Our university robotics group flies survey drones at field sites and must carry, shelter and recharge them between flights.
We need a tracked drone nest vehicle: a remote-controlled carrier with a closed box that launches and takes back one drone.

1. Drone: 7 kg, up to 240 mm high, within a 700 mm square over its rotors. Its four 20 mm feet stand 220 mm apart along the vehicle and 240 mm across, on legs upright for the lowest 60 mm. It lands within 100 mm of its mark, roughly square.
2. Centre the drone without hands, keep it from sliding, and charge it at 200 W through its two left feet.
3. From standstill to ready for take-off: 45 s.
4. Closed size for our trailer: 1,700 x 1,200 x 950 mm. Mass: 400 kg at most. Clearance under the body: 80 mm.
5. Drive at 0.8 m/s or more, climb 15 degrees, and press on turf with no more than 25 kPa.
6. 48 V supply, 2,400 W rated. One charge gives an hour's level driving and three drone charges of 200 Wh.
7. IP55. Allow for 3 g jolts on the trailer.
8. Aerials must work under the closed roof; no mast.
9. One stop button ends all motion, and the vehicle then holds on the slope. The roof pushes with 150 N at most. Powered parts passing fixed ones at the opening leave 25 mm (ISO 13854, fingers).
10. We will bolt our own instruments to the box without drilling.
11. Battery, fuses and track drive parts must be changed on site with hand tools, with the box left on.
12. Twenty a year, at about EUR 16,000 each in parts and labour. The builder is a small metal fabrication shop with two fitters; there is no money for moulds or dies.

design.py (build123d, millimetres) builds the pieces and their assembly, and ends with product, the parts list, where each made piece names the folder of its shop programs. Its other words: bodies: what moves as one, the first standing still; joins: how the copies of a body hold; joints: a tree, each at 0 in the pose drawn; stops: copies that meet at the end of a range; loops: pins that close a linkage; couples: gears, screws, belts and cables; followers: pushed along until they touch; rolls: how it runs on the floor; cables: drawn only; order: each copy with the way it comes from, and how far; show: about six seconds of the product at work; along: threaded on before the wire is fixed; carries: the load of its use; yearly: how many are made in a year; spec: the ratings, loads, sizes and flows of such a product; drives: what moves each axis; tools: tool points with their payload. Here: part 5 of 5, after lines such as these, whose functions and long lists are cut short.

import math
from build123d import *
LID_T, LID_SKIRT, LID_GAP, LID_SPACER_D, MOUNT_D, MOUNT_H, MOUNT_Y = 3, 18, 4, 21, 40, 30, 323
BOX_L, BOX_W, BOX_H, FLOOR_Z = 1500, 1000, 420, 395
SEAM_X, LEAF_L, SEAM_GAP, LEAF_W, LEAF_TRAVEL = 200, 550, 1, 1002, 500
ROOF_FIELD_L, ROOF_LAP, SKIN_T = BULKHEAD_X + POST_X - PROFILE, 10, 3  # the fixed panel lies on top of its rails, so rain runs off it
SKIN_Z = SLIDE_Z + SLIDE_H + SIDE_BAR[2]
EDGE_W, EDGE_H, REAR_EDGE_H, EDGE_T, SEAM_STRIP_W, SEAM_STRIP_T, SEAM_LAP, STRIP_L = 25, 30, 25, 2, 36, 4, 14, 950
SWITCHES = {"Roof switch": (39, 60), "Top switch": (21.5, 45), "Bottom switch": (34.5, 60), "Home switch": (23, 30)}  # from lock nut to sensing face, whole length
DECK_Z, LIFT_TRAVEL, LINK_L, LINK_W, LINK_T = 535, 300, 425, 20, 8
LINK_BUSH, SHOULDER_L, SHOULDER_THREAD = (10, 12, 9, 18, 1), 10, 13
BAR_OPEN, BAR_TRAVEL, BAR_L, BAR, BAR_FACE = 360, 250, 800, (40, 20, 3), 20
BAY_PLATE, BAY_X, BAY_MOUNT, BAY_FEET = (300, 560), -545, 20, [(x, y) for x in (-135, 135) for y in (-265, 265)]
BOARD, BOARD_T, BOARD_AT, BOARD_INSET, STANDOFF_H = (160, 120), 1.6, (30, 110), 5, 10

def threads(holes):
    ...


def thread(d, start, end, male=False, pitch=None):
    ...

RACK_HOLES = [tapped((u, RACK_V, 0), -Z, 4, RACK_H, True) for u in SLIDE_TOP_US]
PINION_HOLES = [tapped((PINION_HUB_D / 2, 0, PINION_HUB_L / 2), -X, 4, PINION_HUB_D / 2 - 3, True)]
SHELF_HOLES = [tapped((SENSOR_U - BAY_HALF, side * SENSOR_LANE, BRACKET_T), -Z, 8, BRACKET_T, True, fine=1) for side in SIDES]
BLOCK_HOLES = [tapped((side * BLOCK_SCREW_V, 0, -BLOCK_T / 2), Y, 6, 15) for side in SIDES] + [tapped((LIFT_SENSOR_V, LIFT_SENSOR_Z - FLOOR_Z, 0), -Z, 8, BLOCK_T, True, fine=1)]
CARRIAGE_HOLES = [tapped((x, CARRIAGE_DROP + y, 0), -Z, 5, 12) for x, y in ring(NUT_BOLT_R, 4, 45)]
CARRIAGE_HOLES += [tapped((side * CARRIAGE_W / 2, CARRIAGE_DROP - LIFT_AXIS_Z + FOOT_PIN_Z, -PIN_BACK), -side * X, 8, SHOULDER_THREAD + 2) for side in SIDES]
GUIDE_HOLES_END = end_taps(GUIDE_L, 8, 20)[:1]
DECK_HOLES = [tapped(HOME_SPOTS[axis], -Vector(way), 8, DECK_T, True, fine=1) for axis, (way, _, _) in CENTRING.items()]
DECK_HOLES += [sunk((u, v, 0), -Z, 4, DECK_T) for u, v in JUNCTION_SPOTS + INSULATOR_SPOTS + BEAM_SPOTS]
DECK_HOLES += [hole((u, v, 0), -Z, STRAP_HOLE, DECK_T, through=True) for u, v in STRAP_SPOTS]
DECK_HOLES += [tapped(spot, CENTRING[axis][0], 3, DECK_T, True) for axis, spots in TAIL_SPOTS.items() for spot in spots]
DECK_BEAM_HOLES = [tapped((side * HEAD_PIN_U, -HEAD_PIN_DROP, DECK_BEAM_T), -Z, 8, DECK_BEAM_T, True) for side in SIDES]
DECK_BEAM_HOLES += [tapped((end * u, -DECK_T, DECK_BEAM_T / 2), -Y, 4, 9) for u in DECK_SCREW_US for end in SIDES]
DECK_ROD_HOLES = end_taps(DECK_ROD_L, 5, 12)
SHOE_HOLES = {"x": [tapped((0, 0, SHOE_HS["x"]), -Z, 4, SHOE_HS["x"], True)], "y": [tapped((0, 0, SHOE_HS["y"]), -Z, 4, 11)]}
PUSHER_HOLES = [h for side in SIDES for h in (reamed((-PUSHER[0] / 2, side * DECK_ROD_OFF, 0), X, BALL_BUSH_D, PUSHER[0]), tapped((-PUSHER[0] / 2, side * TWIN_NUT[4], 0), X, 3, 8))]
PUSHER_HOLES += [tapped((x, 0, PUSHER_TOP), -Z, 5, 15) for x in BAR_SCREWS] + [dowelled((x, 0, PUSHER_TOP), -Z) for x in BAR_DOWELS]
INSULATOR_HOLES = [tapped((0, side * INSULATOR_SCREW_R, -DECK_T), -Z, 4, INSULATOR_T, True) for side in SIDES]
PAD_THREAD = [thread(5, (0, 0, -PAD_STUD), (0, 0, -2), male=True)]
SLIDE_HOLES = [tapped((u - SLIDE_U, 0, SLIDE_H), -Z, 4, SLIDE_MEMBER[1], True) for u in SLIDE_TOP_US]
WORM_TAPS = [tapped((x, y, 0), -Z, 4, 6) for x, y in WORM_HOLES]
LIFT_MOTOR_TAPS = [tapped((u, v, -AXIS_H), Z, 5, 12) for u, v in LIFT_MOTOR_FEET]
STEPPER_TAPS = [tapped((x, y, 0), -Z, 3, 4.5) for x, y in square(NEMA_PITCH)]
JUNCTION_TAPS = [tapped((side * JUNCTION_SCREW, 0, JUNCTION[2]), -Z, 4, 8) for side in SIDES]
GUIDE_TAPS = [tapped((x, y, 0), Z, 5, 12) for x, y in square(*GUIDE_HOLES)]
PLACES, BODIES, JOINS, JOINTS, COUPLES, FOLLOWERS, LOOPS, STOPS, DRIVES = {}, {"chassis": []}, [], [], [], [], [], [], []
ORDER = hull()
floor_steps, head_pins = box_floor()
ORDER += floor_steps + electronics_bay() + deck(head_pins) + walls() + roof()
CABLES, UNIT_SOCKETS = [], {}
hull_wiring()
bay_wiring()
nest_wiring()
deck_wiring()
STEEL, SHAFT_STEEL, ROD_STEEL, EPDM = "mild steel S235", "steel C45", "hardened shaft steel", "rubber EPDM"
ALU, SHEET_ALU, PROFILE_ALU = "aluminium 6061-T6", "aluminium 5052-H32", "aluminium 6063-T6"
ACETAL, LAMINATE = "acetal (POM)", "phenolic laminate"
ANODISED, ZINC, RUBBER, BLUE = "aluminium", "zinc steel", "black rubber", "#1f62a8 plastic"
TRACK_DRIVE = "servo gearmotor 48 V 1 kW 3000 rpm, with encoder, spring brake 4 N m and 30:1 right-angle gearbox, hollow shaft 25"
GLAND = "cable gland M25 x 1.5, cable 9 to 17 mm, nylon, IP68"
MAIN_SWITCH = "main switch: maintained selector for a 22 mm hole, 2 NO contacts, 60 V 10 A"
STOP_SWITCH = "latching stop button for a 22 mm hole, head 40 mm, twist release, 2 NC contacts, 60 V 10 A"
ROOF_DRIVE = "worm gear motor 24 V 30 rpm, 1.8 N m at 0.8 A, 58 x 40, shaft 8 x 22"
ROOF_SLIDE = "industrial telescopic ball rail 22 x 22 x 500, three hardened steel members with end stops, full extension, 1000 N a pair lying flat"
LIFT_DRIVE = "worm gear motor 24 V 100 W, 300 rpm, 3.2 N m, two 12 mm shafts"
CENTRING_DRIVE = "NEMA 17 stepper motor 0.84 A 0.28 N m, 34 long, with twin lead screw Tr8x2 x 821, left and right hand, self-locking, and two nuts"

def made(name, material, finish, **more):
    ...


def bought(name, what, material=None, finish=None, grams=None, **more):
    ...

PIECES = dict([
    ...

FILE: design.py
    made("Leaf sweep", EPDM, RUBBER),
    made("Rear sweep", EPDM, RUBBER),
    made("Slide seat", ALU, ANODISED),
    made("Seam filler", EPDM, RUBBER),
    made("Sensor flag", ALU, ANODISED),
    made("Open flag", ALU, ANODISED),
    made("Rack", SHAFT_STEEL, ZINC, threads=threads(RACK_HOLES)),
    made("Pinion", SHAFT_STEEL, ZINC, threads=threads(PINION_HOLES)),
    made("Motor bracket", PROFILE_ALU, ANODISED),
    made("Sensor shelf", STEEL, ZINC, threads=threads(SHELF_HOLES)),
    made("Lift block", ALU, ANODISED, threads=threads(BLOCK_HOLES)),
    made("Lift carriage", ALU, ANODISED, threads=threads(CARRIAGE_HOLES)),
    made("Lift rod", ROD_STEEL, "chrome"),
    made("Lift link", STEEL, ZINC),
    made("Guide shaft", ROD_STEEL, "chrome", threads=threads(GUIDE_HOLES_END)),
    made("Guide holder", ALU, ANODISED),
    made("Rod buffer", EPDM, RUBBER),
    made("Stop ring", EPDM, RUBBER),
    made("Deck", SHEET_ALU, "#8e9398 paint", threads=threads(DECK_HOLES)),
    made("Deck beam", SHEET_ALU, ANODISED, threads=threads(DECK_BEAM_HOLES)),
    made("Bush spacer", ALU, ANODISED),
    made("Stepper plate", SHEET_ALU, ANODISED),
    made("Pusher", ALU, ANODISED, threads=threads(PUSHER_HOLES)),
    made("Pusher post x", ALU, ANODISED),
    made("Pusher post y", ALU, ANODISED),
    made("Tail bearing", "PA12", "black plastic"),
    made("Deck rod", ROD_STEEL, "chrome", threads=threads(DECK_ROD_HOLES)),
    made("Centring bar", PROFILE_ALU, ANODISED),
    made("Bar shoe x", ACETAL, "black plastic", threads=threads(SHOE_HOLES["x"])),
    made("Bar shoe y", ACETAL, "black plastic", threads=threads(SHOE_HOLES["y"])),
    made("Charging pad", "brass C360", "gold", threads=PAD_THREAD),
    made("Pad insulator", ACETAL, "black plastic", threads=threads(INSULATOR_HOLES)),
    bought("Track", "rubber track 150 x 63.5 x 41 links, steel cored", "rubber", "black rubber", 11500),
    bought("Track gearbox", TRACK_DRIVE, "aluminium", "dark grey paint", 4800),
    bought("Track gear output", TRACK_DRIVE, "steel", "steel", 1000),
    bought("Track motor", TRACK_DRIVE, "steel", "black paint", 4200),
    bought("Battery", "LiFePO4 battery pack 48 V 40 Ah, steel case with two handles and fixing ears, BMS protection 150 A, thermistors and capped poles", "steel", "#24509a paint", 21000),
    bought("Servo driver", "brushless servo driver 48 V, 30 A, 70 A peak, CAN, with brake output", "aluminium", "black paint", 750),
    bought("Contactor", "DC contactor 48 V 150 A, with precharge", "PBT", "black plastic", 430),
    bought("Main fuse", "fuse holder with ANL fuse 150 A 80 V", "PBT", "red plastic", 110),
    bought("Hull terminals", "distribution terminal block 150 A, with branch fuses 2 x 70 A and 2 x 20 A", "PBT", "grey plastic", 260),
    bought("Converter", "DC converter 48 V to 24 V 25 A, fused, with enable input", "aluminium", "aluminium", 1100),
    bought("Drone charger", "drone battery charger 48 V in, 230 W, with output relay and thermal fuse", "aluminium", "black paint", 800),
    bought("Computer", "fanless computer 24 V 15 W, with CAN, 4G and tilt sensor", "aluminium", "dark grey paint", 650),
    bought("Receiver", "radio control and GNSS receiver 5 V, with stop relay", "aluminium", "black plastic", 70),
    bought("Lift driver", "DC motor driver 24 V 20 A, with current limit and braking", "aluminium", "aluminium", 130),
    bought("Stop relay", "power relay, coil 24 V with diode, 1 NO contact 40 A at 24 V DC", "PBT", "black plastic", 45),
    bought("Bay terminals", "terminal strip 30 A, 24 ways, with branch fuses", "PA6", "grey plastic", 280),
    bought("Junction box", "junction box with terminal strip 10 A, 16 ways, cable grips and two M4 inserts", "ABS", "grey plastic", 60, threads=threads(JUNCTION_TAPS)),
    bought("Cable saddle", "self-adhesive cable saddle 56 x 10, nylon", "PA6", "black plastic", 4),
    bought("Grommet", "rubber grommet with a skin to pierce, for a 36 mm hole, 36 x 28, 3 mm panel", "rubber", "black rubber", 7, flexible=True),
    bought("Roof gearmotor", ROOF_DRIVE, "zinc alloy", "zinc alloy", 390, threads=threads(WORM_TAPS)),
    bought("Roof motor shaft", ROOF_DRIVE, "steel", "steel", 20),
    bought("Slide channel", ROOF_SLIDE, "zinc steel", "zinc steel", 370),
    bought("Slide runner", ROOF_SLIDE, "zinc steel", "zinc steel", 810),
    bought("Slide bar", ROOF_SLIDE, "zinc steel", "zinc steel", 370, threads=threads(SLIDE_HOLES)),
    bought("Lift gearmotor", LIFT_DRIVE, "aluminium", "dark grey paint", 2100, threads=threads(LIFT_MOTOR_TAPS)),
    bought("Lift motor shaft", LIFT_DRIVE, "steel", "steel", 100),
    bought("Right lift screw", "lead screw Tr16x4 x 440, right hand, ends machined to 10, with flanged bronze nut", "steel", "steel", 560),
    bought("Right lift nut", "lead screw Tr16x4 x 440, right hand, ends machined to 10, with flanged bronze nut", "bronze", "bronze", 250),
    bought("Left lift screw", "lead screw Tr16x4 x 440, left hand, ends machined to 10, with flanged bronze nut", "steel", "steel", 560),
    bought("Left lift nut", "lead screw Tr16x4 x 440, left hand, ends machined to 10, with flanged bronze nut", "bronze", "bronze", 250),
    bought("Coupling", "flexible jaw coupling 30 x 40, clamp hubs 12 and 10, 7.4 N m", "aluminium", "aluminium", 55),
    bought("Stepper", CENTRING_DRIVE, "steel", "black paint", 220, threads=threads(STEPPER_TAPS)),
    bought("Twin screw", CENTRING_DRIVE, "stainless steel 303", "steel", 275),
    bought("Right twin nut", CENTRING_DRIVE, "brass", "brass", 13),
    bought("Left twin nut", CENTRING_DRIVE, "brass", "brass", 13),
    bought("Guide bush", "housed linear ball bush 16, block 50 x 44 x 38.5, 775 N", "aluminium", "aluminium", 200, threads=threads(GUIDE_TAPS)),
    bought("Ball bush", "linear ball bush 10 x 19 x 55, long, 588 N", "bearing steel", "ground steel", 62),
    bought("Bush circlip", "shaft circlip DIN 471 19 x 1.2, groove 18 x 1.3", "spring steel", "blackened steel", 1.2),
    bought("Rod bush", "sintered bronze bush 12 x 16 x 40", "bronze", "bronze", 24),
    bought("Link bush", "flanged plain bush 10 x 12 x 9, flange 18, plastic", "plastic", "dark grey plastic", 0.7),
    bought("Pivot bush", "flanged plain bush 20 x 23 x 9.5, flange 30, bronze", "bronze", "bronze", 12),
    bought("Bearing 6200 inner", "BEARING 6200"),
    bought("Bearing 6200 outer", "BEARING 6200"),
    bought("Bearing 6204 inner", "ball bearing 6204-2RS, 20 x 47 x 14", "bearing steel", "steel", 32),
    bought("Bearing 6204 outer", "ball bearing 6204-2RS, 20 x 47 x 14", "bearing steel", "steel", 74),
    bought("Bearing 6206 inner", "ball bearing 6206-2RS, 30 x 62 x 16", "bearing steel", "steel", 60),
    bought("Bearing 6206 outer", "ball bearing 6206-2RS, 30 x 62 x 16", "bearing steel", "steel", 140),
    bought("Shaft seal", "rotary shaft seal 30 x 47 x 7, type A, nbr", "rubber NBR", "black rubber", 12),
    bought("Circlip", "shaft circlip DIN 471 30 x 1.5, groove 28.6 x 1.6", "spring steel", "blackened steel", 3.3, flexible=True),
    bought("Key 40", "parallel key DIN6885 A 8 x 7 x 40, steel C45", "steel C45", "steel", 17),
    bought("Key 80", "parallel key, low form DIN6885-3 A 8 x 5 x 80, steel C45", "steel C45", "steel", 25),
    bought("Dowel", "ISO2338 4x8"),
    bought("Eye bolt", "eye bolt DIN 444 M12 x 150", "steel", "blackened steel", 165, threads=[thread(12, (-150, 0, 0), (-30, 0, 0), True)]),
    bought("Slot washer", "heavy washer DIN 7349 13 x 30 x 6", "steel", "zinc steel", 27),
    bought("Flange bolt M12x25", "hexagon flange bolt DIN 6921 M12 x 25, 8.8, serrated", "steel", "zinc steel", 48, threads=[thread(12, (0, 0, 0), (0, 0, -25), True)]),
    bought("Flange bolt M12x50", "hexagon flange bolt DIN 6921 M12 x 50, 8.8, serrated", "steel", "zinc steel", 67, threads=[thread(12, (0, 0, 0), (0, 0, -50), True)]),
    bought("Shoulder screw", "shoulder screw 10 x 10, M8, ISO 7379, 12.9", "steel", "blackened steel", 20, threads=[thread(8, (0, 0, 0), (0, 0, -SHOULDER_THREAD), True)]),
    bought("Nut M12", "ISO4032 M12"),
    bought("Nut M5", "ISO4032 M5"),
    bought("Lock nut M5", "ISO7040 M5"),
    bought("Lock nut M6", "ISO7040 M6"),
    bought("Rivet nut", "blind rivet nut M5, flat head, closed end, sheet 0.5-3, steel", "zinc steel", "zinc steel", 3, threads=[thread(5, (0, 0, -6.5), (0, 0, -15))]),
    bought("Lid spacer", "heavy washer DIN 7349 8.4 x 21 x 4", "steel", "zinc steel", 9),
    bought("Cable lug", "bare ring terminal 4 mm2, M5", "copper, tinned", "tin", 1.5),
    bought("Weld nut", "square weld nut DIN 928 M8", "mild steel", "black paint", 7, threads=[thread(8, (0, 0, 0), (0, 0, 6.5))]),
    bought("Hammer nut M4", "hammer nut for profile 30, slot 8, M4, steel", "mild steel", "zinc steel", 3.6, threads=[thread(4, (0, 0, 1.6), (0, 0, -4.2))]),
    bought("Hammer nut M5", "hammer nut for profile 30, slot 8, M5, steel", "mild steel", "zinc steel", 3.6, threads=[thread(5, (0, 0, 1.6), (0, 0, -4.2))]),
    bought("Pad washer", "nylon washer 5.3 x 18 x 1.5", "PA6", "white plastic", 0.4),
    bought("Box mount", "rubber buffer mount 40 x 30 M8, stud 23 mm and tapped hole", "rubber", "black rubber", 87, threads=[thread(8, (0, 0, 0), (0, 0, -23), True), thread(8, (0, 0, MOUNT_H), (0, 0, MOUNT_H - 8))]),
    bought("Bay mount", "rubber buffer mount 20 x 20 M6, two studs 18 mm", "rubber", "black rubber", 23, threads=[thread(6, (0, 0, 0), (0, 0, -18), True), thread(6, (0, 0, BAY_MOUNT), (0, 0, BAY_MOUNT + 18), True)]),
    bought("Leaf buffer", "rubber stop buffer 20 x 20, stud M6 x 12", "rubber", "black rubber", 13, threads=[thread(6, (0, 0, 0), (0, 0, 12), True)]),
    bought("Post cap", "end cap for profile 30 x 30, slot 8, nylon", "PA6", "black plastic", 3.3),
    bought("Standoff", "hexagon standoff M3 x 10, male and female", "brass", "brass", 2, threads=[thread(3, (0, 0, 0), (0, 0, -6), True), thread(3, (0, 0, STANDOFF_H), (0, 0, STANDOFF_H - 6))]),
    bought("Cable gland body", GLAND, "PA6", "black plastic", 9.9, threads=[thread(25, (0, 0, 1), (0, 0, -9), True, 1.5)]),
    bought("Cable gland seal", GLAND, "rubber", "black rubber", 3.2),
    bought("Cable gland dome nut", GLAND, "PA6", "black plastic", 6.2),
    bought("Cable gland locknut", GLAND, "PA6", "black plastic", 2.8, threads=[thread(25, (0, 0, -2), (0, 0, -8), pitch=1.5)]),
    bought("Main switch", MAIN_SWITCH, "PA6", "black plastic", 25, threads=[thread(22, (0, 0, 0), (0, 0, -14), True, 1)]),
    bought("Switch contacts", MAIN_SWITCH, "PA6", "dark grey plastic", 35, threads=[thread(22, (0, 0, 0), (0, 0, 15), pitch=1)]),
    bought("Stop button", STOP_SWITCH, "PA6", "red plastic", 35, threads=[thread(22, (0, 0, 0), (0, 0, -14), True, 1)]),
    bought("Stop contacts", STOP_SWITCH, "PA6", "dark grey plastic", 35, threads=[thread(22, (0, 0, 0), (0, 0, 15), pitch=1)]),
    bought("Charge socket", "panel socket M22, 2 poles, 60 V 20 A, with cap, IP67", "PA6", "black plastic", 30, threads=[thread(22, (0, 0, 0), (0, 0, -14), True, 1)]),
    bought("Socket nut", "panel nut M22 x 1", "brass", "nickel", 6, threads=[thread(22, (0, 0, 0), (0, 0, 5), pitch=1)]),
    bought("Breather", "pressure vent plug M12 x 1.5 with membrane and O-ring, IP67", "PA6", "black plastic", 3, threads=[thread(12, (0, 0, 0), (0, 0, -12), True, 1.5)]),
    bought("Aerial", "flat antenna 60 x 8 for GNSS, radio control and 4G, self-adhesive, for mounting under a plastic panel", "ASA", "black plastic", 40),
    bought("Thin nut", "panel nut M12 x 1.5", "brass", "nickel", 2, threads=[thread(12, (0, 0, 0), (0, 0, 3), pitch=1.5)]),
    bought("Fan", "axial fan 92 x 92 x 25, 24 V 3 W, 87 m3/h", "PBT", "black plastic", 95),
    bought("Fan guard", "wire finger guard 92 mm", "steel", "chrome", 30),
    bought("Insert M4", "INSERT M4x6"),
    bought("Roof switch", "inductive proximity switch M8 x 60, 4 mm on all metals, 24 V, NPN, with lock nut", "brass", "nickel", 25, threads=[thread(8, (0, 0, 0), (0, 0, SWITCHES["Roof switch"][0]), True, 1)]),
    bought("Top switch", "inductive proximity switch M8 x 45, 4 mm on all metals, 24 V, NPN, with lock nut", "brass", "nickel", 20, threads=[thread(8, (0, 0, 0), (0, 0, SWITCHES["Top switch"][0]), True, 1)]),
    bought("Bottom switch", "inductive proximity switch M8 x 60, 4 mm on all metals, 24 V, NPN, with lock nut", "brass", "nickel", 25, threads=[thread(8, (0, 0, 0), (0, 0, SWITCHES["Bottom switch"][0]), True, 1)]),
    bought("Home switch", "inductive proximity switch M8 x 30, 4 mm on all metals, 24 V, NPN, with lock nut", "brass", "nickel", 14, threads=[thread(8, (0, 0, 0), (0, 0, SWITCHES["Home switch"][0]), True, 1)]),
    bought("Set screw M4x6", "ISO4026 M4x6"),
    bought("Button screw M4x8", "ISO7380 M4x8", finish=ZINC),
    bought("Button screw M5x10", "ISO7380 M5x10", finish=ZINC),
    bought("Button screw M5x12", "ISO7380 M5x12", finish=ZINC),
    bought("Button screw M5x16", "ISO7380 M5x16", finish=ZINC),
    bought("Button screw M8x20", "ISO7380 M8x20", finish=ZINC),
    bought("Cap screw M3x6", "ISO4762 M3x6", finish=ZINC),
    bought("Cap screw M3x10", "ISO4762 M3x10", finish=ZINC),
    bought("Cap screw M3x12", "ISO4762 M3x12", finish=ZINC),
    bought("Cap screw M4x8", "ISO4762 M4x8", finish=ZINC),
    bought("Cap screw M4x12", "ISO4762 M4x12", finish=ZINC),
    bought("Cap screw M4x35", "ISO4762 M4x35", finish=ZINC),
    bought("Cap screw M5x12", "ISO4762 M5x12", finish=ZINC),
    bought("Cap screw M5x16", "ISO4762 M5x16", finish=ZINC),
    bought("Cap screw M5x20", "ISO4762 M5x20", finish=ZINC),
    bought("Cap screw M5x25", "ISO4762 M5x25", finish=ZINC),
    bought("Cap screw M5x30", "ISO4762 M5x30", finish=ZINC),
    bought("Cap screw M5x40", "ISO4762 M5x40", finish=ZINC),
    bought("Cap screw M5x65", "ISO4762 M5x65", finish=ZINC),
    bought("Cap screw M6x12", "ISO4762 M6x12", finish=ZINC),
    bought("Cap screw M6x16", "ISO4762 M6x16", finish=ZINC),
    bought("Cap screw M8x16", "ISO4762 M8x16", finish=ZINC),
    bought("Cap screw M8x20", "ISO4762 M8x20", finish=ZINC),
    bought("Cap screw M8x25", "ISO4762 M8x25", finish=ZINC),
    bought("Cap screw M8x30", "ISO4762 M8x30", finish=ZINC),
    bought("Cap screw M8x60", "ISO4762 M8x60", finish=ZINC),
    bought("Countersunk screw M3x6", "ISO10642 M3x6", finish=ZINC),
    bought("Countersunk screw M4x10", "ISO10642 M4x10", finish=ZINC),
    bought("Countersunk screw M4x12", "ISO10642 M4x12", finish=ZINC),
    bought("Countersunk screw M4x20", "ISO10642 M4x20", finish=ZINC),
    bought("Countersunk screw M5x35", "ISO10642 M5x35", finish=ZINC),
    bought("Countersunk screw M8x65", "ISO10642 M8x65", finish=ZINC),
])

product = {
    "name": "Tracked drone nest vehicle",
    "yearly": 20,
    "pieces": PIECES,
    "bodies": BODIES,
    "joins": JOINS,
    "joints": JOINTS,
    "stops": STOPS,
    "loops": LOOPS,
    "couples": COUPLES,
    "followers": FOLLOWERS,
    "drives": DRIVES,
    "rolls": {"along": [1, 0, 0], "wheels": [["right track", "Sprocket-1"], ["left track", "Sprocket-2"]]},
    "tools": [{"on": "Deck-1", "at": [SEAM_X, 0, DECK_Z], "payload_kg": 7}],
    "carries": [{"on": ["Deck-1"], "newtons": 70}],
    # Rails: 48 V from the 40 Ah pack, whose BMS and main fuse take 150 A. Behind the contactor it feeds the two servo drivers (30 A each; 58 A from the pack at peak torque and full speed, 70 A
    #   in the motor; fused at 70 A). Before it, one 20 A branch comes from the charge socket, and one goes up the trunk to the converter (13 A) and the drone charger (5 A): 134 A at most in all.
    #   24 V, 25 A from the converter feeds the lift driver (8 A, 16 A peak), the controller board (5 A) and the computer (1 A). 5 V, 0.5 A comes from the board's regulator; the receiver takes its 5 V from the computer.
    # Track motors and their brakes: servo drivers, by the power cables. Their encoders: the same drivers, by the encoder cables. Commands: CAN in the trunk.
    # Lift motor: lift driver, steered by the board. Roof motors: the board's two H-bridges. Fans, the right one blowing in and the left one out: the board's MOSFET.
    # Roof, top and bottom switches: board inputs. Each leaf has one switch for shut and one for open, so its state is known after any stop.
    # Centring steppers (0.84 A) and home switches: the board's two stepper drivers and inputs, by the deck loop and the junction box. Pads: drone charger, by the charging loop.
    # The lift runs only while both open switches are on, the charger only while both shut switches are. Aerial: one lead to the receiver, one to the computer.
    # Main switch: enables the converter and feeds the stop loop. Stop button: in series with the receiver's own relay, it carries coil currents only (under 0.5 A). One contact drops the contactor,
    #   so that the brakes close; the other drops the 40 A stop relay, which cuts the 24 V of the lift driver and the board (21 A at most).
    "cables": CABLES,
    "order": ORDER,
    "show": [
        {"move": {"roll": 500}, "seconds": 1.2},
        {"move": {"front leaf": LEAF_TRAVEL, "rear leaf": LEAF_TRAVEL}, "seconds": 1.2},
        {"move": {"lift": LIFT_TRAVEL}, "seconds": 1.2},
        {"move": {"centring x": BAR_TRAVEL, "centring y": BAR_TRAVEL}, "seconds": 1.2},
        {"move": {"lift": 0}, "seconds": 1},
        {"move": {"front leaf": 0, "rear leaf": 0}, "seconds": 1},
    ],
    "spec": {
        "grams": 300000,
        "size": [BOX_L, None, SKIN_Z + SKIN_T + SEAM_STRIP_T],
        "volts": 48,
        "watts": 2400,
        "ip": 55,  # holds for the hull and the electronics bay; the drone's bay, with its slides and louvres, only sheds rain and drains
        "work": [{"drive": "lift", "by": "motor", "out": "lift", "travel": LIFT_TRAVEL, "newtons": 70, "rated": 440},
                 {"drive": "centring x", "by": "motor", "out": "centring x", "travel": BAR_TRAVEL, "newtons": 30, "rated": 60}],
        "loads": [{"joint": "right track", "newton_metres": 200}, {"joint": "left track", "newton_metres": 200}],
    },
}
